Photographers and small film crews want steady aerial pictures from a place they reach by car and on foot. They need a large four-to-six-rotor camera drone with folding arms that carries an action camera on a gimbal. One person unfolds it in the field. The lens must turn a full circle without the landing gear in the picture, and the pilot must tell nose from tail at a distance. It flies in dry weather from grass, gravel and tarmac, under 2.4 GHz radio control, and holds its position by satellite.

The maker builds specialist model aircraft and sells them through dealers, who also stock the packs and gimbals. It has machining, sheet cutting, routing, assembly and electronics benches. Outside suppliers do moulding, casting, forming, extrusion, composites, circuit boards and finishing.

| Need | Target or limit |
|---|---|
| Volume | 1,000 a year |
| Payload | 0.4 kg, held at 3 g |
| Mass ready to fly, without payload | 4.5 kg at most |
| Hover on one charge, without payload | 30 min, at 420 W |
| Full thrust | at least twice the weight with payload |
| Span over blade tips | 1,350 mm at most |
| Standing height | 520 mm at most |
| Packed, blades on | 350 × 300 × 750 mm; parts that come off by hand may travel beside it |
| Clear height under the camera mount | 200 mm at least |
| Landing gear in flight | wholly above the camera's mounting face |
| Landing | 0.5 m/s level; 3 g on nose or tail |
| Flight pack (dealers' stock) | 22.2 V, 10 Ah, 65 × 53 × 156 mm, 1.28 kg, XT90 plug |
| Gimbal fitting (dealers' stock) | two 10 mm tubes, 106 mm apart |
| Payload supply | 22.2 V, 2 A |

**Design reasoning**

**What the flight asks**

The pack holds 22.2 × 10 = 222 Wh, so at 420 W it is flat after 32 minutes. Hover power therefore decides the rotors.

I plan for 3.9 kg: 1.25 kg of hub, 1.28 of pack, and about 1.4 of arms, rotors and legs. Each rotor then lifts 9.6 N in hover. At a top speed of 6,500 rpm against 3,750 in hover, thrust is 9.6 × (6,500/3,750)² = 29 N.

A level touchdown at 0.5 m/s with payload brings 0.5 × 4.3 × 0.5² = 0.54 J. Sprung to a stop over about 5 mm while the rotors still carry the weight, that peaks at 2 × 0.54/0.005 = 216 N, or some 110 N on each skid. A nose-first landing at 3 g puts 3 × 3.9 × 9.81 / 2 = 57 N on each skid's end, and a tenth more with the camera.

**Rotors, fold and landing gear**

| Choice | Option | Result at the limits |
|---|---|---|
| Rotors | **four of 396 mm, 800 mm across the diagonal** | 1,196 mm over the tips |
| | six of 396 mm | two more arms with hinges and speed controllers, about 0.35 kg each: 4.6 kg, too heavy |
| | four of 330 mm | 420 × 396/330 = 504 W; flat in 26 min |
| Fold | **arms down** | 667 mm tall, blades along the arms |
| | arms flat along the flanks | 2 × (313 + 198 − 62) = 898 mm long |
| Gear | **servo, crank and link past centre** | landing load bypasses the servo |
| | servo on the leg's pivot | 110 N × 0.16 m = 17.6 N m on a 1 N m servo |
| | fixed legs | stay in the picture |
| Arm tube | **aluminium** | 42 g |
| | carbon | about 17 g lighter, but needs care where it is slotted, drilled and pinched |

A longer blade would fit the span and save power. It also adds bending at the root, which I estimate at 42 MPa at top speed in moulded nylon, so this model stops at 396 mm. The blade's centrifugal pull comes on top, and the root's fatigue life is still to be tested.

**Arms that thrust holds open**

Each arm pivots 87 mm from the centre and swings down, so thrust pushes it towards flight. If its lock were missing, a web in the hinge bracket would stop it 0.1 mm past level.

Full thrust gives 29 × 0.313 = 9.1 N m at the hinge; I proof it at 12. A 3.96 mm lock pin, 18 mm from the pivot, takes 12/0.018 = 667 N in double shear, or 27 MPa. The same pin holds the arm folded through a third hole in the root. A springy latch keeps it in.

The tube is 16 × 1 mm. At the root's mouth it sees 29 × 290/166 = 51 MPa. Its stiffness is 3EI/L³ = 11 N/mm, so it rises 0.9 mm in hover. A 12 mm tube would have 4.5 N/mm.

**Motors**

The outrunners drive directly. Hover takes at most 105 W at 393 rad/s, or 0.27 N m, against 0.4 lasting. Top speed takes three times the shaft torque: at an assumed motor efficiency of 85%, 3 × 0.85 × 0.27 = 0.69 N m, right at the motor's peak of 0.7. That draws 0.69 × 681/0.85 = 553 W, over the stator's 450 W. Even at the 80 A limit below, a full pack gives each motor 80 × 25.2/4 = 504 W, so the limit must fall to 4 × 450/25.2 = 71 A at that voltage. Two shielded 684 bearings sit in the tube that carries the stator. A clip under the lower one takes the thrust.

**Legs that leave the picture**

The legs splay 34° and pivot 250 mm above the floor. The crank's 170° lifts them to 97° off plumb in about 4 s. Lifting takes 0.3 N m at the leg, or 0.3 × 10/19 = 0.16 N m at the servo, which is rated 0.5.

With the leg down, crank and link are about 6.5° past centre, against a stop. A landing's 17.6 N m acts on a 14.2 mm lever, so the link carries 1,240 N and presses the crank on its stop with about 280 N.

The 16 × 1.5 mm leg tube sees 110 × sin 34° × 240/227 = 65 MPa at its socket. The 12 × 1 mm skid sees 57 × 141/88 = 91 MPa at the tee when landing on its end. A thumb screw releases each leg by hand.

**Hub, pack and camera**

Two 2 mm plates stand 32 mm apart on four hinge brackets and two channel standoffs. The retract blocks' screws clamp the standoffs' feet through the bottom plate, so landing loads run along the plates.

The rails hang in rubber grommets and carry a tray. The pack's middle lies 43 mm behind the centre, which more than offsets the camera: 1.28 × 43 = 55 kg mm against 0.4 × 58 = 23. It slides forward in its straps for trim.

**Pieces and processes**

| Pieces | Material | Process at this volume |
|---|---|---|
| Top and bottom plates, tray | phenolic laminate | routed; no tooling |
| Arm, leg, skid and rail tubes | aluminium 6061-T6 | sawn, drilled or slotted where needed, anodised |
| Hinge brackets, roots, motor mounts, standoffs | aluminium 6061-T6 | constant profile, then milled |
| Retract blocks, holders, cranks, links | aluminium 6061-T6 | milled |
| Retract cheeks, rail hangers, plates over the propeller hubs | aluminium 6061-T6 | laser cut; cheeks also reamed, hangers tapped |
| Motor bases, bells, knobs, mast parts | aluminium 6061-T6 | turned, then drilled or milled where needed |
| Lock pins, motor shafts | stainless steel 420 | turned |
| Latches | acetal | laser cut |
| Propellers, tees, rail clamps | PA6-GF30 | injection moulded |
| Lenses; GPS shells | PC; ASA | injection moulded |
| Skid caps, collars | EPDM | rubber moulded |
| Canopy | ABS, 1 mm | vacuum formed, painted |

Bought: wound stators, magnet rings, bearings, servos, speed controllers, receiver, GPS module, plugs and fasteners.

**Power, wires and compass**

The pack feeds an XT90 anti-spark plug, a 100 A fuse and a power board. That board feeds four 60 A speed controllers and separate 5 V and 6 V supplies, and the payload through a socket and a fuse of its own. Pulling the plug is the hard stop.

Top speed would draw 4 × 0.7 × 681/22.2 = 86 A before losses and about 100 A with them. That is over the 90 A plug's rating and at the fuse's, and a blown fuse drops the aircraft. So the power board measures the pack's current, and the flight controller limits the throttle by it, to at most 80 A. That leaves 116 × (80/100)^(2/3) = 100 N of thrust. A fixed throttle cap won't do: set at 22.2 V, it would let a full pack at 25.2 V give up to 80 × (25.2/22.2)² = 103 A. The limit is to be tested on a tied-down aircraft before the first flight.

Three phase wires and a light pair run inside each arm, with slack at the hinge. Lights are green in front and red behind. The GPS and compass stand on a mast, over 100 mm from the power leads. Both of the mast's set screws are of A4 stainless steel, which is hardly magnetic: a plain steel one close under the compass could upset its calibration each time the puck is refitted.

**Assembly and service**

1. Build motors, arms, retracts and skids as units.
2. Screw brackets, standoffs, retracts and hangers to the bottom plate, then pin in the arms.
3. Solder the power leads on the top plate, add the flight controller, and close the hub.
4. Fit rails, tray, legs, pack, canopy, GPS puck and propellers.

The mast can't fold. To open the canopy, the puck is unplugged and lifted off after one set screw.

**Check against the brief**

| Target | Verdict |
|---|---|
| 1,000 a year | not shown yet: most repeated plastic and rubber pieces are moulded, the rest needs little tooling, but the machining hours have to be worked out |
| 0.4 kg at 3 g | to be tested: 12 N puts at most 14 MPa in the rails, even at their front ends, but 6 × 37/(3 × 1.67) = 44 MPa in the tray if three of its 2.5 × 2 mm bars share it |
| 4.5 kg | met: 3.9 kg |
| 30 min at 420 W | missed in practice: 32 min to a flat pack, 25 with a fifth in reserve; the 420 W is to be tested. Unless the buyer accepts 25 minutes, longer blades must bring hover down to 0.8 × 222/0.5 = 355 W before release; their roots, the motors and the distance from the arms' ringing have to be worked out |
| Twice the weight | to be tested: 100/42 = 2.4 calculated at the 80 A limit, 116/42 = 2.8 without it |
| Span 1,350 mm | met: 1,196 |
| Height 520 mm | met: 460 |
| Packed size | met: about 285 × 234 × 667 mm, legs and pack off |
| 200 mm under the mount | met: 226 under the spare rail clamps, 232 under the tray's nuts |
| Gear above the mounting face | to be tested: the thumb screws clear it by only 1 mm, before play in the linkage, which must be worked out first |
| Landings | to be tested; tube stresses are at most about 100 MPa |
| Pack, gimbal tubes | met: sizes as given |
| Payload supply | to be tested at 2 A before release: the outlet carries the pack's 22.2 V, and its socket and fuse are each rated 3 A, so 2 A is 2/3 = 67% of their rating |
| Nose from tail | to be tested at a distance, by the lights' colours |
| One person unfolds it; grass, gravel, tarmac | to be tried in the field |
| 2.4 GHz control, satellite hold | to be tested in flight; receiver, GPS and compass are in the model |

Weak spots:

- The link runs beside the crank's bearing eye, so the eye's edge carries 1,240 × 20/9 = 2,800 N in a hard landing. Its pressure, and the bending of crank and pivot sleeve, have to be worked out before release.
- The arms ring at an estimated 37 Hz, which the rotors cross while spinning up. Their idle speed must be set above 37 × 60 = 2,220 rpm, and the run-up tested.

design.py (build123d, millimetres) builds the pieces and their assembly, and ends with product, the parts list, where each made piece names the folder of its shop programs. Its other words: bodies: what moves as one, the first standing still; joins: how the copies of a body hold; joints: a tree, each at 0 in the pose drawn; stops: copies that meet at the end of a range; loops: pins that close a linkage; cables: drawn only; order: each copy with the way it comes from, and how far; show: about six seconds of the product at work; carries: the load of its use; yearly: how many are made in a year; spec: the ratings, loads, sizes and flows of such a product; drives: what moves each axis; tools: tool points with their payload; balances: it walks, flies, swims or balances; tolerances: datums, sizes and fits that matter, by piece. Part 1 of 3:

FILE: design.py
import functools
import math
from bisect import bisect
from itertools import accumulate

from build123d import *


# ---- Layout
ROTOR_R, ARM_Z = 400, 317
CORNERS = ("front left", "front right", "rear right", "rear left")
ARM_ANGLES = (225, 315, 45, 135)
BLADE_ANGLES = (95, 90, 92, 83)
OUTER_SIDE = (-1, 1, -1, 1)  # the cheek of each hinge that faces the flank
SIDES = ("right", "left")
ARM_D, SKID_D, RAIL_D, TUBE_WALL, PLATE_T = 16, 12, 10, 1, 2
LEG_WALL = 1.5  # its notched end bears the landing in the socket
EDGE_BREAK = 0.3  # on turned edges that a hand meets
M3_CLEAR, M3_DRILL, M3_DEPTH, M3_HOLE = 3.4, 2.5, 7, 9.5  # clearance; tap drill, depth of thread and of hole

# ---- Arm hinge: X along the arm, from the pivot
PIVOT_R, PIVOT_DROP, PIN_D, LOCK_X, FOLD = 87, 13, 4, 18, 90
HINGE_IN, HINGE_OUT, HINGE_W, HINGE_GAP, HINGE_LOW, HINGE_TOP, WEB_X, WEB_GAP = -17, 23, 34, 20, -6, 26, 8, 0.1
CHEEK_T, WEB_CORNER, FORK_FLARE, FORK_GAP, WEB_STOCK = (HINGE_W - HINGE_GAP) / 2, 3.5, 0.8, 0.1, 0.4
HINGE_SCREWS = [(x, y) for x in (-12, 9) for y in (-13.5, 13.5)]
RELIEF_AT, RELIEF_SIZE, POCKET_CORNER = (-1.5, 13.5), (14, 17), 3.5  # a window in each cheek, between its screws and over the pivot, saves weight
ROOT_IN, ROOT_W, ROOT_LOW, ROOT_TOP, ROOT_BORE, ROOT_DOWEL_X = -7, 19.6, -5, 23, 16.1, 13
TUBE_STOP, WIRE_WAY, WIRE_WAY_Z, BUSH_BORE = 3, 10, 10.2, 8
ROOT_PINS = [(0, 0), (LOCK_X, 0), (0, LOCK_X)]  # pivot; lock pin in flight; lock pin when folded
OVER_FOLD = round(math.degrees(WEB_GAP / HINGE_OUT), 2)  # how far an unlocked arm rises before the web stops it
FOLD_END = FOLD + round(math.degrees(FORK_GAP / (PLATE_T - HINGE_LOW)), 1)  # where the bottom plate stops it
CLAMP_BORE, SLIT, DOWEL_D, DOWEL_L, PIN_PLAY = 16.05, 1, 2, 4, 0.5
LATCH_T, LATCH_W, LATCH_Z, LATCH_GAP, LATCH_TIP, PRONG_W, PRONG_L = 3, 7.4, 18, 3, 3, 1.4, 11
LOCK_D, LOCK_GROOVE, LOCK_TAIL, KNOB_D, KNOB_L, KNOB_NECK, KNOB_BORE = 3.96, 3.1, 8, 9, 11, 6.5, 4
LOCK_SPARE, LOCK_BARB, LOCK_RAMP, LOCK_TRAVEL = 0.6, 3.5, 15, 44
LOCK_NECK = LATCH_T + LOCK_SPARE
LOCK_TIP = -HINGE_W - LOCK_NECK - LOCK_BARB

# ---- Hub
PIVOT_Z = ARM_Z - PIVOT_DROP
FLOOR_Z, DECK_Z = PIVOT_Z + HINGE_LOW, PIVOT_Z + HINGE_TOP + PLATE_T  # upper faces of bottom and top plate
BELLY_Z = FLOOR_Z - PLATE_T
HUB_X, HUB_Y, DECK_Y, TAIL_Y, LOBE_R = 99, 87, 94, 106, 101
POST_D, POST_X, POST_Y, POST_FRONT, POST_REAR = 6, 42, 78, 47, 61
MAST_X, MAST_Y, MAST_D, MAST_L, SEAT_H, SEAT_NECK, SEAT_D = 56, 31, 5, 82, 13, 7, 12
FOOT_D, FOOT_H, FOOT_THREAD, MAST_BORE, MAST_SOCKET, MAST_SET, MAST_FLAT, MAST_FLAT_L = 12, 22, 5, 5.1, 12, 8.5, 2, 4
FOOT_PIN, MAST_FLATS = 4, (-MAST_SOCKET / 2, MAST_L + MAST_SET)
PUCK_D, PUCK_LOW, PUCK_HIGH, PUCK_WALL = 53, 5, 6, 1.2
FLANGE_D, FLANGE_T, PEG_D, PEG_H, SEAT_PEG, MODULE_PEGS = 20, 2, 2, 1.8, (0, -7.8), [(16, 0), (0, -16)]
PUCK_LEAD, GPS_PLUG = (0, 14), (8, 2.9, 6)  # JST SH, 6 ways, behind the mast

# ---- Motor mount and light: from the tube's axis under the motor
MOTOR_D, TABLE_LOW, TABLE_TOP = 48, 11, 14.5
RING_IN, RING_OUT, RING_D, LUG_W, LUG_LOW, PINCH_Z = 15, 21, 21, 10, -16, -12.5
RING_X = (RING_IN + RING_OUT) / 2
WINDOW_CORNER, SHAFT_ROOM, TABLE_SLOT, TUBE_SLOT_W, TUBE_SLOT_L, BUSH_L, LEAD_IN = 1, 10, 9, 8, 18, 6, 0.4
MOTOR_PCD, WIRE_R, WIRE_HOLE = 32, 10.5, 6.5  # four M3 on a 32 mm circle, so that their heads and the key pass beside the tube
TUBE_END, LIGHT_D, LIGHT_T, LENS_D, LENS_H = 23.5, 15.6, 1, 19, 7.5
LENS_SKIRT = RING_OUT - TUBE_END + 0.2
TUBE_IN = PIVOT_R + TUBE_STOP
TUBE_L = ROTOR_R + TUBE_END - TUBE_IN

# ---- Motor, 4108 class: heights from the underside of its base
BASE_D, BASE_T, LEDGE_D, STEM_D, STEM_TOP, STEP_D = 47, 4.5, 14.2, 13, 16, 7.6
BEARING_D, BEARING_W, BEARING_Z, SEAT_FIT = 9, 4, (0, 12), 0.01  # 684, 4 x 9 x 4
STATOR_D, STATOR_Z, STATOR_H, TEETH, POLES, AIR_GAP = 41, 7, 8, 18, 24, 0.25
FLUX_BORE, FLUX_Z, FLUX_H = 45, 5, 11.5
SPIGOT_Z, BELL_UNDER, BELL_RIM, BELL_TOP, BELL_HUB, BELL_ROOM = 15.2, 17.5, 18, 22.5, 20, 42
VENTS, VENT_IN, VENT_OUT, SPOKE_W = 6, 11, 20.5, 3.5
BASE_VENT_D, BASE_VENT_SPOTS = 5.5, [(11, 0), (18, -22), (18, 0), (18, 22)]  # radius, and degrees from square to the tube, on each side of it
SHAFT_D, SHAFT_PRESS, SHAFT_LOW, SHAFT_TOP, COLLAR_D, SHIM_T = 4, 4.02, -2.5, 25.5, 5.5, 0.3
SHAFT_SEAT = SHAFT_D - 0.01  # it slides through both bearings by hand; only their outer rings are pressed
CLIP_GROOVE, CLIP_T = 3.2, 0.6  # DIN 6799

# ---- Propeller, 396 across: span; leading edge (ahead, height); trailing edge (ahead, height); thickness
PROP_HUB, PROP_HUB_W, PROP_HUB_T, PROP_HOLES, PROP_BORE, PROP_SCREW, EDGE_LAND, CAMBER = 10, 14, 5, 12, 4.1, 3.2, 0.8, 0.04
BLADE_ROOT = [(10, 6.8, 2.5, -6.8, 2.5, 4.8), (16, 6.9, 3, -7.8, 2, 4.8), (22, 7.4, 4, -11.5, -0.6, 4.6), (30, 8.5, 5, -21, -7.5, 4.2), (38, 9.5, 5.6, -36, -17.3, 3.8)]
BLADE = [BLADE_ROOT[-1], (46, 8.5, 5.8, -30, -11.1, 3.7), (62, 6, 6, -24.5, -4.7, 3.4), (100, 3.5, 6.6, -20, 0.1, 2.6), (150, 2, 7.5, -17, 3.5, 2), (182, 1.2, 8, -15, 5, 1.7),
         (191, 0.6, 8, -13.5, 5.5, 1.5), (196, -0.8, 7.9, -10, 6.3, 1.3), (198, -3, 7.5, -7, 6.9, 1.1)]

# ---- Canopy
RIM_Z, CANOPY_WALL, MAST_HOLE, PAD_D = 328, 1, 14, 9  # the small plug of the GPS lead passes the hole beside the mast
RIM = [(-16, 137), (0, 139), (16, 137), (26, 132), (36, 126), (48, 118), (64, 111), (86, 108), (110, 109), (135, 116), (155, 119), (180, 120), (205, 119)]  # degrees from the nose, radius
DOME = [(0, 0, 67, 67, 67, 67), (0.25, 0.29, 64, 63, 64, 68), (0.5, 0.58, 53, 50, 51, 64), (0.7, 0.8, 37, 37, 33, 51), (0.85, 0.94, 21, 24, 21, 30), (0.93, 0.98, 12, 13, 12, 15),
        (1, 1, 0, 0, 0, 0), (1.6, 1.15, -110, -110, -110, -110)]  # station, share of the rim's radius, height at nose, cheek, flank and tail
# Ridges and scoops, row by row: a point on each edge, then how far edge, middle and edge stand out of the dome
RIDGE = [(21, -138, -5, 35, -135, -5, 2, 2.4, 2), (22, -135, 13, 36, -131, 12, 2, 2.6, 2), (30, -115, 33, 42, -112, 30, 2.6, 3.4, 2.6), (38, -78, 51, 51, -80, 44, 3, 4, 3), (42, -35, 60, 59, -40, 51, 4, 5.6, 3.5),
         (41, 5, 64, 61, 5, 53, 4.5, 7, 4), (36, 45, 64, 57, 45, 55, 5, 8, 4.5), (31, 82, 58, 52, 80, 50, 4.5, 7, 4.5), (27, 108, 33, 42, 103, 30, 2, 2.8, 2), (24, 117, -5, 38, 113, -5, 2, 2.4, 2)]
SCOOP = [(49, -122, 21, 51, -121, 20, 1, 1, 1), (54, -106, 32, 60, -109, 25, -2.6, -2.2, -1.4), (63, -88, 37, 71, -94, 26, -3.6, -2.8, -1.5), (77, -67, 34, 83, -73, 26, -3.6, -2.8, -1.5),
         (88, -48, 30, 91, -50, 26, -2.2, -1.9, -1.5), (95, -35, 27, 97, -36, 25, 1, 1, 1)]
PANEL = [(71, -22, 46, 80, -17, 40, 1, 1, 1), (72, -13, 46, 83, -8, 38, -1.7, -1.7, -1.7), (73, 6, 46, 84, 8, 38, -1.7, -1.7, -1.7), (72, 27, 47, 79, 27, 42, -1.7, -1.7, -1.7), (68, 52, 48, 70, 52, 47, 1, 1, 1)]
BROW = [(60, -64, 42, 61, -65, 41, -0.8, -0.8, -0.8), (71, -49, 39, 74, -51, 37, 1, 1.5, 1), (87, -19, 33, 90, -21, 30, 1.1, 1.7, 1.1), (95, 2, 29, 97, 1, 26, 1, 1.4, 1), (100, 22, 23, 101, 22, 22, -0.8, -0.8, -0.8)]
SEAM = [(16, -79, 52, 15.4, -79.8, 52, 0.4, 0.4, 0.4), (18.5, -81, 51, 17.9, -81.8, 51, -0.5, -0.5, -0.5), (26, -88, 47, 25.4, -88.8, 47, -0.5, -0.5, -0.5), (28.5, -90, 45, 27.9, -90.8, 45, 0.4, 0.4, 0.4)]
CHEVRON = [(-113, 35, 0.8, -0.6, -0.6), (-104, 41, 3, 1.8, 1.9), (-88, 50, 12, 2, 2.3), (-50, 61, 22, 2, 2.3), (-12, 66, 25, 2, 2.3), (30, 68, 21, 1.6, 2), (62, 65, 16, -1, -1)]  # y, z, half width, edge, middle
BLISTER = [(-80, 54, 1, 0.5, 0.6), (-66, 58, 5, 3.4, 4.6), (-45, 62, 8.5, 4, 7), (-10, 66, 11, 4, 7.5), (30, 68, 10.5, 3.8, 6.5), (70, 64, 8, 2.5, 5), (100, 48, 2, -1, -0.8)]
CREST = [(-68, 57, 1, 3, 3.2), (-60, 59, 3, 6, 6.8), (-38, 63, 4.5, 7.6, 8.7), (-12, 66, 3.5, 8, 8.8), (6, 67, 1, 6, 6.2)]
NOSE_PANEL = [(-141, -5, 15, 0.7, 0.9), (-134, 14, 14.5, 2, 2.2), (-126, 25, 15, 1, 1.2), (-115, 34, 13, 0.7, 0.8), (-108, 38, 7, 0.7, 0.8), (-101, 42, 1.5, 0.7, 0.8)]
FLANK, NOSE_Y, NOSE_W, NOSE_LEAN = 1.2, -136.5, 52, 8  # run of a ridge's flank for 1 of height; the flat of the nose
CANOPY_SCREWS = [(x, y, DECK_Z + post + CANOPY_WALL) for y, post in ((-POST_Y, POST_FRONT), (POST_Y, POST_REAR)) for x in (-POST_X, POST_X)]

# ---- Retract: X outward and Z up, from the leg's pivot
SPLAY, LEG_L, LEG_X, CAP_D = 34, 287, 67.5, 24
LEG_Z = CAP_D / 2 + LEG_L * math.cos(math.radians(SPLAY))
CRANK_X, CRANK_Z, CRANK_R, CRANK_W, CRANK_DOWN, CRANK_SWING = 20.5, 18, 10, 10, -111, 170
LINK_U, LINK_W, LINK_EYE, LINK_T = 19, 8, 10, 3
SHOULDER_D, SHOULDER_L, SHOULDER_M, SHOULDER_THREAD, SHOULDER_SEAT = 6, 6, 5, 6, 2  # shoulder screw with an M5 thread, its shoulder sunk in a close seat
LINK_ROOM = SHOULDER_L - SHOULDER_SEAT
TONGUE_T, TONGUE_W, TONGUE_END, SOCKET_D, SOCKET_TOP, SOCKET_END, SOCKET_DEPTH = 8, 14, 7, 20, 28, 47, 17
THUMB_X, THUMB_LUG, BAND_W, BAND_X, BAND_CORNER, SLIT_IN = -12, -15.5, 9, -2.5, 3.5, 7.4
THUMB_U, THUMB_D, THUMB_T, THUMB_NECK, THUMB_REACH = SOCKET_END - BAND_W / 2, 12, 4, 6, 8  # a head that fingers can turn beside the barrel
KEY_D, KEY_L, KEY_Z, KEY_ROOM, NOTCH_L = 3, 20, 3.5, 3.2, 5.5  # a spring pin across each end of the leg
SLEEVE_D, SLEEVE_FIT, SLEEVE_PLAY, SLEEVE_LEAD, SLEEVE_SHOULDER = 8, 0.04, 0.3, 7.8, 9.6
RETRACT_W, BLOCK_IN, BLOCK_OUT, BLOCK_H, NOSE_R = 40, -7.5, 30.5, 12, 3
BLOCK_TOP = BELLY_Z - LEG_Z
POCKET_W, POCKET_WALL = 14, 2.5  # the block is hollow between its screws, under the bottom plate
BLOCK_SCREWS = [(x, y) for x in (-2.5, 25.5) for y in (-10, 10)]
STANDOFF_W, STANDOFF_WALL, STANDOFF_FOOT, STANDOFF_POST, STANDOFF_RIB, STANDOFF_CORNER = 58, 6, 3, 8, 8, 2  # a channel between the plates, over each block
STANDOFF_H = HINGE_TOP - HINGE_LOW
STANDOFF_SCREWS = [(x, s * (STANDOFF_W - STANDOFF_WALL) / 2) for x in (BLOCK_IN + STANDOFF_POST / 2, BLOCK_OUT - STANDOFF_POST / 2) for s in (-1, 1)]
STANDOFFS = [(s * (LEG_X + x), y) for s in (-1, 1) for x, y in STANDOFF_SCREWS]
CHEEK_SCREWS = [(x, BLOCK_TOP - BLOCK_H / 2) for x in (4.5, 18.5)]
CHEEK_DOWELS = [(x, BLOCK_TOP - BLOCK_H / 2) for x in (-2.5, 25.5)]  # they set the two pivot holes in line
CHEEK_DOWEL_D, CHEEK_DOWEL_L, CHEEK_DOWEL_HOLE = 3, 8, 3.1
SERVO_L, SERVO_W, SERVO_BACK, SERVO_FRONT, SERVO_LUG, SERVO_OFFSET = 40, 20, 29.5, 7.5, 2.5, 10  # standard servo
SERVO_LUGS, SERVO_PITCH = (-24 - SERVO_OFFSET, 24 - SERVO_OFFSET), 10  # holes 48 x 10
SERVO_HOLES = [(x, s * SERVO_PITCH / 2) for x in SERVO_LUGS for s in (-1, 1)]
NUT_PLATE_T, NUT_PLATE_W, NUT_PLATE_L = 3, 7, 17
SPLINE_D, SPLINE_ROOT, SPLINE_TEETH, SPLINE_L = 5.9, 5.3, 25, 3.2  # 25T servo spline
CRANK_Y, EYE_Y, EYE_R, NOSE_CORNER = 14, 5, 7, 4.5  # the crank's end toward the servo; the block's eye, in which it runs
JOURNAL_D, JOURNAL_L, CRANK_L = CRANK_W - 0.05, CRANK_Y - TONGUE_T / 2, CRANK_Y + TONGUE_T / 2
CRANK_SEAT, CRANK_BORE = SPLINE_L + 3, 6
ON_CRANK = lambda ahead, aside: Vector(CRANK_X, CRANK_Z) + Vector(ahead, aside).rotate(Axis.Z, CRANK_DOWN)
CRANK_PIN, NOSE = ON_CRANK(CRANK_R, 0), ON_CRANK(CRANK_R / 2, -CRANK_W / 2 - NOSE_R)
LEG_PIN = Vector(0, -LINK_U).rotate(Axis.Z, SPLAY)
LINK_L = (LEG_PIN - CRANK_PIN).length

# ---- Skid: Z up the leg, from the skid's axis
TEE_D, TEE_H, TEE_FLOOR, TEE_BAR_D, TEE_BAR_L, TEE_LUG_X, TEE_LUG_Z, TEE_LUG_D, TEE_SLIT = 21, 42, 7.5, 17, 44, -14, 34, 8, 1.6
SKID_SPAN, CAP_L, CAP_END, SKID_COLLAR_D, SKID_COLLAR_L, RUBBER_BORE = 360, 34, 6, 22, 20, 11.7
LEG_TUBE_L = LEG_L - TEE_FLOOR - (SOCKET_END - SOCKET_DEPTH)
SKID_L = SKID_SPAN - 2 * CAP_END

# ---- Payload rails and tray
RAIL_X, RAIL_Z, RAIL_FRONT, RAIL_L = 53, 241, -163, 230
HANGER_Y, HANGER_T, HANGER_EYE, HANGER_D, HANGER_SCREWS = 32, 6, 13, 19, (-8, -1)
CLIP_D, CLIP_W, CLIP_TAB, CLIP_GAP, CLIP_SCREW, CLIP_REACH = 14.4, 7, 2.2, 1.2, 11, 14.5
CLIP_H = CLIP_GAP / 2 + CLIP_TAB
TRAY_CLAMPS, SPARE_CLAMPS = (-74, -42), (-134, -117, -100)
TRAY_BARS, TRAY_BAR, TRAY_SPINE = (-105, -82, -58, -39), 2.5, 10

# ---- Electrics
PACK_W, PACK_H, PACK_L, PACK_FRONT = 65, 53, 156, -35  # sold apart; it sits in the two rear straps, where it balances a gimbal
STRAP_W, STRAP_T, STRAP_Y, STRAP_SLOT = 20, 1.2, (-73, -12, 73), 3
STRAP_X = PACK_W / 2 + STRAP_T / 2
STACK, STACK_GAP, BOARD_T, BOARD_CORNER, POWER_SIZE, CONTROL_SIZE = 45, 14, 1.6, 3, (72, 60), 56
POWER_Z = DECK_Z + STACK_GAP
CONTROL_Z = POWER_Z + BOARD_T + STACK_GAP
STACK_HOLES = [(x * STACK / 2, y * STACK / 2) for x in (-1, 1) for y in (-1, 1)]
ESC_X, ESC_IN, ESC_W, ESC_L, ESC_H = 15, 38, 26, 54, 10
QUADRANTS = ((-1, -1), (1, -1), (1, 1), (-1, 1))
RECEIVER_X, RECEIVER_SIZE, PLUG_Y, PLUG_SIZE, PLUG_PITCH = -60, (26, 42, 12), 90, (22, 18, 11), 11
PLUG_DROP, PLUG_LUG, PLUG_SCREWS = 3, 4, [(x, PLUG_Y + PLUG_SIZE[1] / 2) for x in (-15, 15)]  # the socket hangs under the top plate, low enough for the plug to pass under the canopy
BALANCE_X, BALANCE_Z, BALANCE_SIZE = -21, 7, (19.9, 5.7, 8)  # JST XH, 7 ways
PACK_PADS = [(-PLUG_PITCH / 2, 6), (PLUG_PITCH / 2, 6)]  # plus, minus
ESC_PADS = [[(sx * 10.5 + dx, sy * 25) for dx in (-3.5, 3.5)] for sx, sy in QUADRANTS]
PACK_HOLE, ESC_HOLE, DECK_HOLE, DECK_BORE, DECK_HOLE_Y = 4.4, 2.5, 28, 23.5, 9
FUSE_Y, FUSE_SIZE = 26, (14, 41, 11)  # MIDI fuse, in its sleeve; it is changed through the window over the pack
LAMP_PADS = [(4, -1.5), (4, 1.5)]
SOCKET_H, WIRE_SLOT_X = 8, 38
RADIO_PLUG = (6, 3.5, 5.6)  # JST ZH, 3 ways, plugged: the receiver's 5 V lead fits no 6 V servo socket
FEED_SOCKET = (-32, 1, 90)  # JST PH sockets: x, y, turn
LIGHT_SOCKETS = [(sx * 32, sy * 14.5, 90) for sx, sy in QUADRANTS]
ESC_SOCKETS = [(sx * 13, sy * 24, 0) for sx, sy in QUADRANTS]
SERVO_SOCKETS, RADIO_SOCKET = [(24, -8, 90), (-24, -12.2, 90)], (-24, 14.1, 90)
GPS_SOCKET, SUPPLY_SOCKET = (24, 8, 90), (-24, 1, 90)
GIMBAL_SOCKET, DATA_SOCKET, PAYLOAD_SOCKET = (0, -24, 0), (0, 24, 0), (32, 1, 90)  # free: tilt and shutter (5 ways), set-up and telemetry (4 ways), the payload's supply (JST XH)
PAYLOAD_SIZE, PAYLOAD_FUSE, PAYLOAD_FUSE_SIZE = (7.4, 5.7, 7), (30.5, -7, 0), (10, 5, 4)  # JST XH, 2 ways; its fuse lies at the board's edge, within reach

UP, DOWN = (Align.CENTER, Align.CENTER, Align.MIN), (Align.CENTER, Align.CENTER, Align.MAX)
CUT = Mode.SUBTRACT


# ======== Shared features
def turned(outline):
    """Revolves (radius, height) corners about Z."""
    with BuildPart(mode=Mode.PRIVATE) as body:
        with BuildSketch(Plane.XZ):
            Polygon(*outline, align=None)
        revolve(axis=Axis.Z)
    return body.part


def bore(at, way, d, depth):
    """The room of a flat-ended hole."""
    return Solid.make_cylinder(d / 2, depth, Plane(at, z_dir=way))


def tapped(at, way, d=3, depth=M3_DEPTH, drill=M3_DRILL, hole=M3_HOLE):
    """The room of a blind tapped hole: thread, tap drill and its point."""
    return Plane(at, z_dir=way).location * turned([(0, 0), (d / 2, 0), (d / 2, depth), (drill / 2, depth), (drill / 2, hole), (0, hole + 0.3 * drill)])


def mouth(at, way, d):
    """The room of a lead-in chamfer round a hole that runs that way."""
    return Solid.make_cone(d / 2 + LEAD_IN, 0, d / 2 + LEAD_IN, Plane(at, z_dir=way))


def reamed(at, way, d, depth):
    """The room of a blind reamed hole, with its drill's end under it."""
    r = d / 2
    return Plane(at, z_dir=way).location * turned([(0, 0), (r + LEAD_IN, 0), (r, LEAD_IN), (r, depth), (r - 0.1, depth), (r - 0.1, depth + 0.6), (0, depth + 0.6 + 0.6 * (r - 0.1))])


def rounded(corners, radius):
    """A polygon with all its corners rounded."""
    with BuildSketch(mode=Mode.PRIVATE) as shape:
        Polygon(*corners, align=None)
        fillet(shape.vertices(), radius)
    face = shape.sketch.face()
    return face if face.normal_at().Z > 0 else -face


def mirrored(half):
    """An outline from its right half."""
    return [*half, *[(-x, y) for x, y in reversed(half)]]


def on_arm(r, aside, angle=45):
    """A point of the hub, given along an arm and beside it."""
    return tuple(Vector(r, aside).rotate(Axis.Z, angle))[:2]


def along(table, t, column=1):
    """A smooth curve through the rows of a table that never overshoots them."""
    xs, ys = [row[0] for row in table], [row[column] for row in table]
    k = min(max(bisect(xs, t) - 1, 0), len(xs) - 2)
    rate = lambda i: (ys[i + 1] - ys[i]) / (xs[i + 1] - xs[i])

    def slope(i):
        p, q = rate(max(i - 1, 0)), rate(min(i, len(xs) - 2))
        return 2 * p * q / (p + q) if p * q > 0 else 0

    h = xs[k + 1] - xs[k]
    u = min(max((t - xs[k]) / h, 0), 1)
    return (1 + 2 * u) * (1 - u) ** 2 * ys[k] + u * (1 - u) ** 2 * h * slope(k) + u * u * (3 - 2 * u) * ys[k + 1] + u * u * (u - 1) * h * slope(k + 1)


def ease(t, start, end):
    """0 before start, 1 after end, and a smooth step between."""
    u = min(max((t - start) / (end - start), 0), 1)
    return u * u * (3 - 2 * u)


# ======== Canopy
def dome(u, v):
    """A point of the plain dome; the rim lies at z = 0, and at 1 from the middle of u and v."""
    t, turn = math.hypot(u, v), math.atan2(u, -v)
    angle = abs(math.degrees(turn))
    r = along(DOME, t) * along(RIM, angle)
    nose, cheek, flank, tail = (along(DOME, t, k) for k in (2, 3, 4, 5))
    return Vector(r * math.sin(turn), -r * math.cos(turn), along([(-45, cheek), (0, nose), (45, cheek), (90, flank), (150, tail), (210, tail)], angle))


def outward(u, v, near=0.04):
    return (dome(u + near, v) - dome(u - near, v)).cross(dome(u, v + near) - dome(u, v - near)).normalized()


@functools.cache
def on_dome(x, y, z):
    """Where the line from the centre through a point meets the dome, and the dome's normal there."""
    far, low, high = math.hypot(x, y), 0, 1.3
    for _ in range(18):
        t = (low + high) / 2
        p = dome(t * x / far, t * y / far)
        low, high = (t, high) if p.Z * far > z * math.hypot(p.X, p.Y) else (low, t)
    return p, outward(t * x / far, t * y / far)


def relief(rows, inset, side=1):
    """A ridge (side 1) or scoop (side -1) that follows the dome, with sloping flanks."""
    steps = [0, *accumulate(math.dist(a[:3], b[:3]) for a, b in zip(rows, rows[1:]))]
    table, count, sections = [(s, *row) for s, row in zip(steps, rows)], max(round(steps[-1] / 9), 14), []
    for n in range(count + 1):
        *ends, left, middle, right = (along(table, steps[-1] * n / count, k) for k in range(1, 10))
        spots = [on_dome(*(a + (b - a) * f for a, b in zip(ends[:3], ends[3:]))) for f in (0, 0.5, 1)]
        across = (spots[2][0] - spots[0][0]).normalized()
        plane = Plane(spots[1][0], x_dir=across, z_dir=across.cross(spots[1][1]))
        crest = [plane.to_local_coords(p + normal * (high - inset)) for (p, normal), high in zip(spots, (left, middle, right))]
        crest = [Vector(p.X + 0.35 * side * inset * s, p.Y) for p, s in zip(crest, (1, 0, -1))]
        sink = max(side * h for row in rows for h in row[6:]) + 2
        feet = [crest[2] + Vector(FLANK, -side) * sink, crest[0] + Vector(-FLANK, -side) * sink]
        sections.append(plane * Wire([Edge.make_spline(crest, parameters=[0, 1, 2]), *(Edge.make_line(a, b) for a, b in zip([crest[2], *feet], [*feet, crest[0]]))]))
    return Solid.make_loft(sections)


@functools.cache
def canopy_body(inset, skirt=0):
    """All that lies under the canopy's skin, or under a face that far inside it, down to a skirt's depth under the rim."""
    steps = [1.2 * k / 22 for k in range(-22, 23)]
    ribs = [Wire([Edge.make_spline([dome(u, v) - outward(u, v) * inset for u in steps], parameters=steps)]) for v in steps]
    plain = split(Solid.make_box(400, 400, 150, Plane((-200, -200, -9))), Shell.make_loft(ribs).face(), Keep.BOTH).solids().sort_by(SortBy.VOLUME)[-2]
    pair = lambda solid: [solid, solid.mirror(Plane.YZ)]
    centred = lambda rows: [(-w, y, z, w, y, z, edge, middle, edge) for y, z, w, edge, middle in rows]
    scoops = [solid for rows in (SCOOP, PANEL, SEAM) for solid in pair(relief(rows, inset, -1))]
    ridges = [solid for rows in (RIDGE, BROW) for solid in pair(relief(rows, inset))] + [relief(centred(rows), inset) for rows in (CHEVRON, BLISTER, CREST)]
    nose, pad = relief(centred(NOSE_PANEL), inset), PAD_D / 2 - 0.4 * inset
    with BuildPart() as body:
        add(plain)
        add(nose)
        with Locations(Pos(0, NOSE_Y + inset, 0) * Rot(-NOSE_LEAN, 0, 0)):
            Box(NOSE_W, 20, 60, align=(Align.CENTER, Align.MAX, Align.CENTER), mode=CUT)
        add(scoops, mode=CUT)
        for feature in ridges:
            add(feature)
        with Locations([(x, y, z - RIM_Z - inset) for x, y, z in CANOPY_SCREWS]):
            Cone(pad + 9, pad, 20, align=DOWN)
        split(bisect_by=Plane.XY.offset(-skirt))
    return body.part


def make_canopy():
    outside, inside = (canopy_body(inset).faces().sort_by(Axis.Z) for inset in (0, CANOPY_WALL))
    rim = Face(outside[0].outer_wire(), [inside[0].outer_wire()])
    shell = Solid(Shell([*outside[1:], rim, *inside[1:]])).fix()
    with BuildPart() as canopy:
        add(shell, clean=False)
        add([bore((x, y, 0), (0, 0, 1), M3_CLEAR, 100) for x, y, _ in CANOPY_SCREWS] + [bore((MAST_X, MAST_Y, 0), (0, 0, 1), MAST_HOLE, 100)], clean=False, mode=CUT)
    return canopy.part


def skin(span, nose_y, nose_z, tail_y, tail_z, thick, side):
    """The upper (side 1), middle (0) or lower (-1) line of a section, which has a land at each edge and no camber next to the hub."""
    blade = ease(span, PROP_HUB, 2.5 * PROP_HUB)
    lift = (CAMBER * blade * (nose_y - tail_y) + side * (thick - EDGE_LAND) / 2) * 4 / 3
    poles = ((0, 0), (0.2 - 0.05 * blade, lift), (0.8 - 0.3 * blade, lift), (1, 0))
    return Edge.make_bezier(*(Vector(span, nose_y + (tail_y - nose_y) * u, nose_z + (tail_z - nose_z) * u + side * EDGE_LAND / 2 + high) for u, high in poles))


def aerofoil(*row):
    top, under = skin(*row, 1), skin(*row, -1)
    return Wire([top, Edge.make_line(top @ 1, under @ 1), under.reversed(), Edge.make_line(under @ 0, top @ 0)])


def stations(rows, parts):
    """The rows of a blade, with more between them on smooth curves."""
    spans = [a[0] + (b[0] - a[0]) * k / parts for a, b in zip(rows, rows[1:]) for k in range(parts)] + [rows[-1][0]]
    return [(x, *(along(rows, x, k) for k in range(1, 6))) for x in spans]


@functools.cache
def make_propeller_ccw():
    """Hub face: a 4 mm centre hole and two 3 mm holes 12 apart."""
    halves = [Solid.make_loft([aerofoil(*row) for row in stations(rows, 3)]) for rows in (BLADE_ROOT, BLADE)]
    with BuildPart() as propeller:
        Box(2 * PROP_HUB, PROP_HUB_W, PROP_HUB_T, align=UP)
        with PolarLocations(0, 2):
            add(halves)
        Hole(PROP_BORE / 2)
        with GridLocations(PROP_HOLES, 0, 2, 1):
            Hole(PROP_SCREW / 2)
    return propeller.part


def make_hub_plate():
    """Spreads the load of both screws over the propeller's hub."""
    with BuildPart() as plate:
        with BuildSketch():
            RectangleRounded(2 * PROP_HUB, PROP_HUB_W - 2, 3)
        extrude(amount=PLATE_T)
        with GridLocations(PROP_HOLES, 0, 2, 1):
            Hole(PROP_SCREW / 2)
    return plate.part


def make_propeller_cw():
    ccw = make_propeller_ccw()
    with BuildPart() as propeller:
        add(mirror(ccw, Plane.XZ, mode=Mode.PRIVATE))
    return propeller.part


def hub_outline(edge, front, rear):
    """A plate with a lobe under each hinge: edge is the lobe's, front and rear are what lies between the lobes."""
    flank = [(HUB_X, 31), on_arm(86, -HINGE_W / 2 - 1), *edge]
    return mirrored([*[(x, -y) for x, y in reversed(flank + front)], *flank, *rear])


def hinge_holes():
    return [on_arm(PIVOT_R + x, y, angle) for angle in ARM_ANGLES for x, y in HINGE_SCREWS]


def make_bottom_plate():
    """Each arm swings down through a fork, whose end stops it."""
    fork, lobe, end = HINGE_GAP / 2 + 0.2, HINGE_W / 2 + 1, PIVOT_R + ROOT_LOW - FORK_GAP
    edge = [on_arm(r, y) for r, y in ((LOBE_R, -lobe), (LOBE_R, -fork), (end, -fork), (end, fork), (LOBE_R, fork), (LOBE_R, lobe))]
    outline = rounded(hub_outline(edge, [(50, HUB_Y)], [(50, HUB_Y), (20, HUB_Y), (14, TAIL_Y)]), 1.5)
    with BuildPart() as plate:
        with BuildSketch():
            add(outline)
            with Locations([(x, y) for x in (-STRAP_X, STRAP_X) for y in STRAP_Y]):
                RectangleRounded(STRAP_SLOT, STRAP_W + 3, 1.4, mode=CUT)
            with Locations((0, -43)):
                RectangleRounded(44, 28, 6, mode=CUT)
            with Locations((0, FUSE_Y + FUSE_SIZE[1] / 2 - 8)):
                RectangleRounded(36, 44, 6, mode=CUT)
        extrude(amount=PLATE_T)
        with Locations(hinge_holes() + STANDOFFS + [(s * (LEG_X + x), y) for s in (-1, 1) for x, y in BLOCK_SCREWS] + [(s * (RAIL_X + x), y) for s in (-1, 1) for x in HANGER_SCREWS for y in (-HANGER_Y, HANGER_Y)]):
            Hole(M3_CLEAR / 2)
    return plate.part


def make_top_plate():
    lobe = HINGE_W / 2 + 1
    outline = rounded(hub_outline([on_arm(LOBE_R + 1, -lobe), on_arm(LOBE_R + 1, lobe)], [(36, DECK_Y)], [(36, DECK_Y), (22, DECK_Y), (20, PLUG_Y + PLUG_SIZE[1])]), 3)
    with BuildPart() as plate:
        with BuildSketch():
            add(outline)
            with Locations((0, DECK_HOLE_Y)):
                Circle(DECK_HOLE / 2, mode=CUT)
            with GridLocations(2 * WIRE_SLOT_X, 0, 2, 1):
                RectangleRounded(11, 36, 4, mode=CUT)
            with GridLocations(170, 0, 2, 1):
                RectangleRounded(14, 30, 5, mode=CUT)
        extrude(amount=PLATE_T)
        with Locations(hinge_holes() + STANDOFFS + STACK_HOLES + PLUG_SCREWS + [(MAST_X, MAST_Y)] + [(x, y) for x, y, _ in CANOPY_SCREWS]):
            Hole(M3_CLEAR / 2)
        with Locations((MAST_X, MAST_Y + FOOT_PIN)):
            Hole(DOWEL_D / 2 + 0.05)
    return plate.part


def pillar(length):
    """A round pillar, tapped M3 at both ends."""
    with BuildPart() as post:
        Cylinder(POST_D / 2, length, align=UP)
        chamfer(post.edges().filter_by(GeomType.CIRCLE), 0.3)
        add([tapped((0, 0, 0), (0, 0, 1)), tapped((0, 0, length), (0, 0, -1))], mode=CUT)
    return post.part


def standoff_profile():
    with BuildSketch(mode=Mode.PRIVATE) as channel:
        Rectangle(STANDOFF_W, STANDOFF_H, align=(Align.CENTER, Align.MIN))
        with Locations((0, STANDOFF_FOOT)):
            RectangleRounded(STANDOFF_W - 2 * STANDOFF_WALL, STANDOFF_H, STANDOFF_CORNER, align=(Align.CENTER, Align.MIN), mode=CUT)
    return channel.sketch


def make_standoff():
    """Four posts on one foot, which the retract block's screws clamp: a landing pushes and pulls along the plates, and doesn't bend them. X runs outward from the leg's pivot"""
    section, length = standoff_profile(), BLOCK_OUT - BLOCK_IN
    with BuildPart() as standoff:
        with BuildSketch(Plane.YZ.offset(BLOCK_IN)):
            add(section)
        extrude(amount=length)
        with BuildSketch(Plane.XZ):
            with Locations((BLOCK_IN + STANDOFF_POST, STANDOFF_RIB)):
                RectangleRounded(length - 2 * STANDOFF_POST, STANDOFF_H, STANDOFF_CORNER, align=Align.MIN)
        extrude(amount=STANDOFF_W, both=True, mode=CUT)
        with Locations(BLOCK_SCREWS):
            Hole(M3_CLEAR / 2)
        add([tapped((x, y, z), (0, 0, way)) for x, y in STANDOFF_SCREWS for z, way in ((0, 1), (STANDOFF_H, -1))], mode=CUT)
    return standoff.part


def make_front_post():
    return pillar(POST_FRONT)


def make_rear_post():
    return pillar(POST_REAR)


# ======== Arm hinge
def bracket_profile(stock=0):
    with BuildSketch(mode=Mode.PRIVATE) as channel:
        with Locations((0, HINGE_LOW)):
            Rectangle(HINGE_W, HINGE_TOP - HINGE_LOW, align=(Align.CENTER, Align.MIN))
            Rectangle(HINGE_GAP, ROOT_TOP + WEB_GAP - stock - HINGE_LOW, align=(Align.CENTER, Align.MIN), mode=CUT)
    return channel.sketch


def bracket_relief():
    return Plane.XZ * Pos(*RELIEF_AT) * RectangleRounded(*RELIEF_SIZE, POCKET_CORNER, mode=Mode.PRIVATE)


def make_hinge_bracket():
    """A channel. Its two pins carry the arm. Lifted against the milled web, the root has its hole in line for the lock pin."""
    section, window = bracket_profile(), bracket_relief()
    with BuildPart() as bracket:
        with BuildSketch(Plane.YZ.offset(HINGE_IN)):
            add(section)
        extrude(amount=HINGE_OUT - HINGE_IN)
        with BuildSketch(Plane.XY.offset(ROOT_TOP)):
            with Locations((HINGE_IN, 0)):
                RectangleRounded(2 * (WEB_X - HINGE_IN), HINGE_GAP, WEB_CORNER)
        extrude(amount=HINGE_TOP - ROOT_TOP, mode=CUT)
        with BuildSketch(Plane.XY.offset(HINGE_LOW)):
            Polygon(*[(HINGE_OUT - FORK_FLARE + run, s * (HINGE_GAP / 2 + run)) for s, run in ((-1, -1), (-1, 2), (1, 2), (1, -1))], align=None)
        extrude(amount=ROOT_TOP + WEB_GAP - HINGE_LOW, mode=CUT)
        extrude(window, HINGE_W, both=True, mode=CUT)
        add([mouth((x, s * HINGE_W / 2, 0), (0, -s, 0), PIN_D) for x in (0, LOCK_X) for s in (-1, 1)], mode=CUT)
        add([bore((x, -HINGE_W, z), (0, 1, 0), d, 2 * HINGE_W) for x, z, d in ((0, 0, PIN_D), (LOCK_X, 0, PIN_D), (LOCK_X, LATCH_Z, 3))], mode=CUT)
        add([tapped((x, y, z), (0, 0, way)) for x, y in HINGE_SCREWS for z, way in ((HINGE_LOW, 1), (HINGE_TOP, -1))], mode=CUT)
    return bracket.part


def root_profile():
    with BuildSketch(mode=Mode.PRIVATE) as hollow:
        with Locations((0, (ROOT_TOP + ROOT_LOW) / 2)):
            RectangleRounded(ROOT_W, ROOT_TOP - ROOT_LOW, 2)
        with Locations((0, WIRE_WAY_Z)):
            Circle(WIRE_WAY / 2, mode=CUT)
    return hollow.sketch


def make_arm_root():
    """The tube is bonded and pinned against a shoulder. The lock pin goes back into the same holes of the bracket when the arm is folded, over the wires' way."""
    section, socket = root_profile(), (HINGE_OUT, 0, PIVOT_DROP)
    with BuildPart() as root:
        with BuildSketch(Plane.YZ.offset(ROOT_IN)):
            add(section)
        extrude(amount=HINGE_OUT - ROOT_IN)
        add([bore(socket, (-1, 0, 0), ROOT_BORE, HINGE_OUT - TUBE_STOP), mouth(socket, (-1, 0, 0), ROOT_BORE)], mode=CUT)
        add([bore((x, -ROOT_W, z), (0, 1, 0), PIN_D, 2 * ROOT_W) for x, z in ROOT_PINS], mode=CUT)
        add([mouth((x, s * ROOT_W / 2, z), (0, -s, 0), PIN_D) for x, z in ROOT_PINS for s in (-1, 1)], mode=CUT)
        add(bore((ROOT_DOWEL_X, 0, PIVOT_DROP), (0, 1, 0), DOWEL_D, ROOT_W), mode=CUT)
    return root.part


def make_latch():
    """Two springy prongs that sit in the lock pin's groove; the screw is at the origin."""
    inner, outer, tip = LATCH_GAP / 2, LATCH_GAP / 2 + PRONG_W, -LATCH_Z - LATCH_TIP
    outline = rounded(mirrored([(inner, PRONG_L - LATCH_Z), (inner, tip), (outer, tip), (outer, PRONG_L - LATCH_Z), (LATCH_W / 2, -2), (LATCH_W / 2, LATCH_W / 2)]), 0.6)
    with BuildPart() as latch:
        with BuildSketch():
            add(outline)
            Circle(M3_CLEAR / 2, mode=CUT)
        extrude(amount=LATCH_T)
    return latch.part


def make_lock_pin():
    """z = 0 is the near cheek's face. The tip snaps into the latch on the far cheek; the groove's flank wedges it open under a firm pull.
    Put in from the other side, the pin is latched by the groove under its knob."""
    r, g, barb, ramp = LOCK_D / 2, LOCK_GROOVE / 2, LOCK_TIP + LOCK_BARB, LOCK_SPARE - HINGE_W
    with BuildPart() as pin:
        add(turned([(0, LOCK_TIP), (r - 0.7, LOCK_TIP), (r, LOCK_TIP + 1.2), (r, barb + g - r), (g, barb), (g, ramp), (r, ramp + (r - g) / math.tan(math.radians(LOCK_RAMP))),
                    (r, g - r - LOCK_NECK), (g, -LOCK_NECK), (g, 0), (r, r - g), (r, LOCK_TAIL - 0.4), (r - 0.4, LOCK_TAIL), (0, LOCK_TAIL)]))
    return pin.part


def make_pin_knob():
    """The pin's end is bonded against the floor of its hole."""
    r = KNOB_D / 2
    with BuildPart() as knob:
        add(turned([(0, 0), (KNOB_NECK / 2, 0), (KNOB_NECK / 2, KNOB_L - 5), (r, KNOB_L - 3.5), (r, KNOB_L - 0.5), (r - 0.5, KNOB_L), (0, KNOB_L)]))
        add(bore((0, 0, 0), (0, 0, 1), KNOB_BORE, LOCK_TAIL), mode=CUT)
    return knob.part


# ======== Arms and lights
def tube(d, length, wall=TUBE_WALL):
    with BuildPart() as length_of_tube:
        with BuildSketch():
            Circle(d / 2)
            Circle(d / 2 - wall, mode=CUT)
        extrude(amount=length)
    return length_of_tube.part


TUBE_DOWELS, TUBE_SLOT_Z = (ROOT_DOWEL_X - TUBE_STOP, ROTOR_R - RING_X - TUBE_IN), ROTOR_R - WIRE_R + (TUBE_SLOT_L - TUBE_SLOT_W) / 2 - TUBE_IN
MOTOR_SCREWS = [on_arm(MOTOR_PCD / 2, 0, angle) for angle in ARM_ANGLES]
BASE_VENTS = [on_arm(r, 0, side + angle) for side in (90, 270) for r, angle in BASE_VENT_SPOTS]


def tube_slot():
    return Plane.YZ.offset(-ARM_D / 2) * Pos(0, TUBE_SLOT_Z) * SlotOverall(TUBE_SLOT_L, TUBE_SLOT_W, 90, mode=Mode.PRIVATE)


def make_arm_tube():
    """Two dowel holes keep the motor square to the hinge; the phase wires' plugs go in at a slant, through the slot under the motor"""
    plain, slot = tube(ARM_D, TUBE_L), tube_slot()
    with BuildPart() as arm:
        add(plain)
        extrude(slot, ARM_D / 2, (1, 0, 0), mode=CUT)
        add([bore((0, 0, z), (0, 1, 0), DOWEL_D, ARM_D) for z in TUBE_DOWELS], mode=CUT)
    return arm.part


def table_slot():
    return Pos(-TABLE_SLOT / 2, 0, TABLE_TOP) * SlotCenterToCenter(TABLE_SLOT, SHAFT_ROOM, mode=Mode.PRIVATE)


def ring_profile(hole=CLAMP_BORE):
    with BuildSketch(mode=Mode.PRIVATE) as hollow:
        Circle(RING_D / 2)
        Rectangle(RING_D, TABLE_LOW, align=(Align.CENTER, Align.MIN))
        Rectangle(LUG_W, -LUG_LOW, align=(Align.CENTER, Align.MAX))
        Circle(hole / 2, mode=CUT)
    return hollow.sketch


def make_motor_mount():
    """A round table on two slit rings, open under the motor's cooling holes, shaft and wires."""
    section, slot = ring_profile(), table_slot()
    with BuildPart() as mount:
        with BuildSketch(Plane.YZ):
            add(section)
            Rectangle(SLIT, -LUG_LOW, align=(Align.CENTER, Align.MAX), mode=CUT)
        extrude(amount=RING_OUT, both=True)
        with BuildSketch(Plane.XZ):
            with Locations((0, TABLE_LOW)):
                RectangleRounded(2 * RING_IN, MOTOR_D, WINDOW_CORNER, align=(Align.CENTER, Align.MAX))
        extrude(amount=RING_D, both=True, mode=CUT)
        with Locations((0, 0, TABLE_LOW)):
            Cylinder(MOTOR_D / 2, TABLE_TOP - TABLE_LOW, align=UP)
        add([bore((x, y, 0), (0, 0, 1), d, TABLE_TOP) for x, y, d in [(*p, M3_CLEAR) for p in MOTOR_SCREWS] + [(*p, BASE_VENT_D) for p in BASE_VENTS]], mode=CUT)
        extrude(slot, TABLE_TOP, (0, 0, -1), mode=CUT)
        add([bore((x, 0, PINCH_Z), (0, way, 0), d, LUG_W) for x in (-RING_X, RING_X) for way, d in ((-1, 3), (1, M3_CLEAR))], mode=CUT)
        add(bore((-RING_X, 0, 0), (0, 1, 0), DOWEL_D, RING_D), mode=CUT)
    return mount.part


def make_lens():
    """A cap that soft silicone bonds over the tube's end, so it can be prised off; its ledge holds the light board. z = 0 is the tube's end."""
    r, seat, skirt = LENS_D / 2, ARM_D / 2 + 0.05, LENS_SKIRT
    with BuildPart() as lens:
        with BuildSketch(Plane.XZ):
            with BuildLine():
                Polyline((r - 0.1, 2.2), (r, skirt), (seat + 0.04, skirt), (seat, LIGHT_T), (seat - 0.9, LIGHT_T), (seat - 0.95, 1.8))
                TangentArc((0, skirt + LENS_H - 1.5), (seat - 0.95, 1.8), tangent=(1, 0))
                Line((0, skirt + LENS_H - 1.5), (0, skirt + LENS_H))
                TangentArc((0, skirt + LENS_H), (r - 0.1, 2.2), tangent=(1, 0))
            make_face()
        revolve(axis=Axis.Z)
    return lens.part


def make_light_board():
    with BuildPart() as board:
        Cylinder(LIGHT_D / 2, LIGHT_T, align=UP)
    return board.part


# ======== Motor
def make_motor_base():
    """Two bearing seats with a step between them, inside the stem that carries the stator. The lower bearing lies flush, so the clip under it goes on from the side."""
    seat, low, high = (BEARING_D - SEAT_FIT) / 2, BEARING_Z[0] + BEARING_W, BEARING_Z[1]
    with BuildPart() as base:
        add(turned([(seat + 0.3, 0), (BASE_D / 2 - 1, 0), (BASE_D / 2, 1), (BASE_D / 2, BASE_T), (LEDGE_D / 2, BASE_T), (LEDGE_D / 2, STATOR_Z), (STEM_D / 2, STATOR_Z), (STEM_D / 2, STEM_TOP - 0.4),
                    (STEM_D / 2 - 0.4, STEM_TOP), (seat + 0.3, STEM_TOP), (seat, STEM_TOP - 0.3), (seat, high), (STEP_D / 2, high), (STEP_D / 2, low), (seat, low), (seat, 0.3)]))
        with Locations(MOTOR_SCREWS):
            Hole(1.5)
        with Locations((-WIRE_R, 0)):
            Hole(WIRE_HOLE / 2)
        with Locations(BASE_VENTS):
            Hole(BASE_VENT_D / 2)
    return base.part


def bell_vents():
    with BuildSketch(mode=Mode.PRIVATE) as vents:
        Circle(VENT_OUT)
        Circle(VENT_IN, mode=CUT)
        with PolarLocations(VENT_OUT, VENTS):
            Rectangle(2 * VENT_OUT, SPOKE_W, mode=CUT)
        fillet(vents.vertices(), 1.8)
    return vents.sketch


def make_bell():
    """A cone of spokes that carries the magnet ring on its spigot and the propeller on its hub."""
    spigot, seat, vents = FLUX_BORE / 2 - 0.02, FLUX_Z + FLUX_H, bell_vents()
    with BuildPart() as bell:
        add(turned([(0, BELL_UNDER), (BELL_ROOM / 2, BELL_UNDER), (BELL_ROOM / 2, SPIGOT_Z), (spigot - 0.3, SPIGOT_Z), (spigot, SPIGOT_Z + 0.3), (spigot, seat), (MOTOR_D / 2 - EDGE_BREAK, seat),
                    (MOTOR_D / 2, seat + EDGE_BREAK), (MOTOR_D / 2, BELL_RIM), (BELL_HUB / 2, BELL_TOP), (0, BELL_TOP)]))
        extrude(vents, BELL_TOP, (0, 0, 1), mode=CUT)
        Hole(SHAFT_D / 2, BELL_TOP)
        with GridLocations(PROP_HOLES, 0, 2, 1):
            Hole(1.5, BELL_TOP)
    return bell.part


def make_flux_ring():
    with BuildPart() as ring:
        Cylinder(MOTOR_D / 2, FLUX_H, align=UP)
        chamfer(ring.edges().filter_by(GeomType.CIRCLE), EDGE_BREAK)
        with Locations((0, 0, FLUX_H)):
            CounterSinkHole(FLUX_BORE / 2, FLUX_BORE / 2 + EDGE_BREAK, FLUX_H, 90)
    return ring.part


CLIP_Z = BEARING_Z[0] - SHIM_T - CLIP_T


def make_motor_shaft():
    """The collar bears on the upper bearing; the clip under the lower one takes the thrust, on a shim that is picked to leave no end play."""
    r, p, c, g = SHAFT_SEAT / 2, SHAFT_PRESS / 2, COLLAR_D / 2, CLIP_GROOVE / 2
    with BuildPart() as shaft:
        add(turned([(0, SHAFT_LOW), (r - 0.3, SHAFT_LOW), (r, SHAFT_LOW + 0.3), (r, CLIP_Z), (g, CLIP_Z), (g, CLIP_Z + 0.7), (r, CLIP_Z + 0.7), (r, STEM_TOP), (c, STEM_TOP), (c, BELL_UNDER),
                    (p, BELL_UNDER), (p, SHAFT_TOP - 0.4), (p - 0.4, SHAFT_TOP), (0, SHAFT_TOP)]))
    return shaft.part


def make_stator():
    with BuildPart() as stator:
        with BuildSketch():
            Circle(STATOR_D / 2)
            Circle(STATOR_D / 2 - 1.2, mode=CUT)
            with PolarLocations(STATOR_D / 2, TEETH, 180 / TEETH):
                Rectangle(4, 1.8, mode=CUT)
            with PolarLocations(14, TEETH):
                Rectangle(11.6, 2)
            Circle(9.5)
            Circle(STEM_D / 2 + 0.02, mode=CUT)
        extrude(amount=STATOR_H)
    return stator.part

def make_winding():
    """A coil on each tooth, and the ring of wire that links them, as one body"""
    with BuildPart() as coil:
        for x, wide, high in ((11, 3.6, 10.6), (18.6, 5.6, 12)):
            with BuildSketch(Plane.YZ.offset(x)):
                with Locations((0, STATOR_H / 2)):
                    section = Rectangle(wide, high)
                chamfer(section.vertices(), wide / 4)
        loft(ruled=True)
        Box(STATOR_D, 2, STATOR_H, align=UP, mode=CUT)
    with BuildPart() as winding:
        with Locations((0, 0, -1.2)):
            Cylinder(13, 0.8, align=UP)
        Hole(10.5)
        with PolarLocations(0, TEETH):
            add(coil.part)
    return winding.part


def make_magnet_ring():
    outer, inner = FLUX_BORE / 2 - 0.02, STATOR_D / 2 + AIR_GAP
    with BuildPart() as magnets:
        with BuildSketch():
            Circle(outer)
            Circle(inner, mode=CUT)
            with PolarLocations(inner, POLES):
                Rectangle(2.6, 1, mode=CUT)
        extrude(amount=STATOR_H)
    return magnets.part


# ======== GPS mast
def make_mast_foot():
    """A pin clocks it on the plate, and a set screw on the lower flat clocks the mast that is bonded in its socket"""
    with BuildPart() as foot:
        Cylinder(FOOT_D / 2, FOOT_H, align=UP)
        chamfer(foot.edges().filter_by(GeomType.CIRCLE), 0.3)
        add([tapped((0, 0, 0), (0, 0, 1), depth=FOOT_THREAD, hole=FOOT_THREAD + 2), bore((0, 0, FOOT_H), (0, 0, -1), MAST_BORE, MAST_SOCKET)], mode=CUT)
        add([Pos(0, FOOT_PIN) * turned([(0, 0), (DOWEL_D / 2, 0), (DOWEL_D / 2, DOWEL_L - PLATE_T), (0, DOWEL_L - PLATE_T + 0.6)]), bore((0, 0, FOOT_H + MAST_FLATS[0]), (1, 0, 0), 3, FOOT_D)], mode=CUT)
    return foot.part


def make_mast():
    """z = 0 is the top of the foot. Two flats in one plane carry the heading from the foot to the seat."""
    with BuildPart() as mast:
        with Locations((0, 0, -MAST_SOCKET)):
            Cylinder(MAST_D / 2, MAST_SOCKET + MAST_L + SEAT_H, align=UP)
        with Locations([(MAST_FLAT, 0, z) for z in MAST_FLATS]):
            Box(MAST_D, MAST_D, MAST_FLAT_L, align=(Align.MIN, Align.CENTER, Align.CENTER), mode=CUT)
    return mast.part


def make_puck_seat():
    """The puck is bonded on its flange and clocked by a peg. With the lead unplugged and the set screw loose, it lifts off the mast and frees the canopy."""
    under = SEAT_H - FLANGE_T
    with BuildPart() as seat:
        add(turned([(0, 0), (SEAT_NECK / 2, 0), (SEAT_NECK / 2, 2), (SEAT_D / 2, 6), (SEAT_D / 2, under), (FLANGE_D / 2, under), (FLANGE_D / 2, SEAT_H - 0.3), (FLANGE_D / 2 - 0.3, SEAT_H), (0, SEAT_H)]))
        Hole(MAST_BORE / 2)
        add([bore((0, 0, MAST_SET), (1, 0, 0), 3, SEAT_D), bore((*SEAT_PEG, under), (0, 0, 1), PEG_D + 0.2, FLANGE_T)], mode=CUT)
    return seat.part


def puck_window():
    """The room of the GPS lead's socket in the puck's floor."""
    return extrude(Pos(*PUCK_LEAD, -PUCK_LOW) * RectangleRounded(GPS_PLUG[0] + 0.8, GPS_PLUG[1] + 0.8, 0.5, mode=Mode.PRIVATE), PUCK_WALL, mode=Mode.PRIVATE)


def make_puck_base():
    """A dish with a lip that centres the cover, a rim and a peg for the seat, and two pegs for the module; z = 0 is the seam."""
    window, rim = puck_window(), FLANGE_D / 2 + 0.1
    r, w = PUCK_D / 2, PUCK_WALL
    with BuildPart() as base:
        with BuildSketch(Plane.XZ):
            with BuildLine():
                Polyline((20, w - PUCK_LOW), (0, w - PUCK_LOW), (0, -PUCK_LOW), (20, -PUCK_LOW))
                RadiusArc((20, -PUCK_LOW), (r - 0.05, -0.9), -8)
                Polyline((r - 0.05, -0.9), (r, 0), (r - w + 0.05, 0), (r - w, 1.1), (r - w - 0.9, 1.1), (r - w - 0.95, -1.2))
                RadiusArc((r - w - 0.95, -1.2), (20, w - PUCK_LOW), 7)
            make_face()
        revolve(axis=Axis.Z)
        add(turned([(rim, -PUCK_LOW), (rim + 0.1, -PUCK_LOW - 1), (rim + 0.9, -PUCK_LOW - 1), (rim + 1, -PUCK_LOW)]))
        with Locations((*SEAT_PEG, -PUCK_LOW)):
            Cone(PEG_D / 2 - 0.1, PEG_D / 2, PEG_H, align=DOWN)
        with Locations([(x, y, w - PUCK_LOW) for x, y in MODULE_PEGS]):
            Cone(PEG_D / 2, PEG_D / 2 - 0.1, PEG_H, align=UP)
        add(window, mode=CUT)
    return base.part


def make_puck_cover():
    r, w = PUCK_D / 2, PUCK_WALL
    with BuildPart() as cover:
        with BuildSketch(Plane.XZ):
            with BuildLine():
                Polyline((r - w + 0.1, 1.4), (r - w + 0.15, 0), (r, 0), (r - 0.05, 1.4))
                crown = TangentArc((0, PUCK_HIGH), (r - 4, 4), tangent=(1, 0))
                TangentArc(crown @ 1, (r - 0.05, 1.4), tangent=crown % 1)
                Line((0, PUCK_HIGH), (0, PUCK_HIGH - w))
                ceiling = TangentArc((0, PUCK_HIGH - w), (r - 4.2, 4 - w), tangent=(1, 0))
                TangentArc(ceiling @ 1, (r - w + 0.1, 1.4), tangent=ceiling % 1)
            make_face()
        revolve(axis=Axis.Z)
    return cover.part


def make_gps_module():
    """A round board with the receiver and compass, under a 25 mm patch antenna."""
    with BuildPart() as module:
        Cylinder(19.5, 3, align=UP)
        with Locations(MODULE_PEGS):
            Hole(PEG_D / 2 + 0.1)
        with Locations((0, 0, 3)):
            Box(25, 25, 4, align=UP)
    return module.part


def make_gps_plug():
    """A JST SH socket under the module, with the lead's plug in it."""
    with BuildPart() as plug:
        Box(*GPS_PLUG[:2], GPS_PLUG[2] - 2, align=DOWN)
        Box(GPS_PLUG[0] - 1, GPS_PLUG[1] - 0.1, GPS_PLUG[2], align=DOWN)
    return plug.part


# ======== Retract
def block_profile(nose=True, eye=True):
    """A slab; under it hang the nose and the eye."""
    under = BLOCK_TOP - BLOCK_H
    with BuildSketch(mode=Mode.PRIVATE) as section:
        with Locations((BLOCK_IN, BLOCK_TOP)):
            Rectangle(BLOCK_OUT - BLOCK_IN, BLOCK_H, align=(Align.MIN, Align.MAX))
        for at, r in [(NOSE, NOSE_R)] * nose + [(Vector(CRANK_X, CRANK_Z), EYE_R)] * eye:
            with Locations(at):
                Circle(r)
                Rectangle(2 * r, under - at.Y, align=(Align.CENTER, Align.MIN))
        if eye:
            fillet(section.vertices().sort_by_distance((NOSE.X + NOSE_R, NOSE.Y - NOSE_R))[0], 1)
        elif nose:
            fillet(section.vertices().sort_by_distance((NOSE.X + NOSE_R, under))[0], NOSE_CORNER)
    return section.sketch


def block_pocket():
    return Pos((BLOCK_IN + BLOCK_OUT) / 2, 0, BLOCK_TOP) * RectangleRounded(BLOCK_OUT - BLOCK_IN - 2 * POCKET_WALL, POCKET_W, POCKET_CORNER, mode=Mode.PRIVATE)


def make_retract_block():
    """Joins the two cheeks to the hub. The crank runs in its eye and stops on its nose just past centre, so a landing loads neither the servo's gears nor its shaft"""
    half, pocket = RETRACT_W / 2, block_pocket()
    lengths = [(block_profile(eye=False), -half, EYE_Y), (block_profile(), EYE_Y, CRANK_Y), (block_profile(False, False), CRANK_Y, half)]
    with BuildPart() as block:
        for section, start, end in lengths:
            with BuildSketch(Plane.XZ.offset(-end)):
                add(section)
            extrude(amount=end - start)
        extrude(pocket, BLOCK_H - POCKET_WALL, (0, 0, -1), mode=CUT)
        with Locations(Plane((CRANK_X, EYE_Y, CRANK_Z), z_dir=(0, -1, 0))):
            CounterSinkHole(CRANK_W / 2, CRANK_W / 2 + LEAD_IN, half, 90)
        add([tapped((x, y, BLOCK_TOP), (0, 0, -1)) for x, y in BLOCK_SCREWS], mode=CUT)
        add([tapped((x, s * half, z), (0, -s, 0)) for x, z in CHEEK_SCREWS for s in (-1, 1)], mode=CUT)
        add([reamed((x, s * half, z), (0, -s, 0), CHEEK_DOWEL_D, CHEEK_DOWEL_L - PLATE_T) for x, z in CHEEK_DOWELS for s in (-1, 1)], mode=CUT)
    return block.part
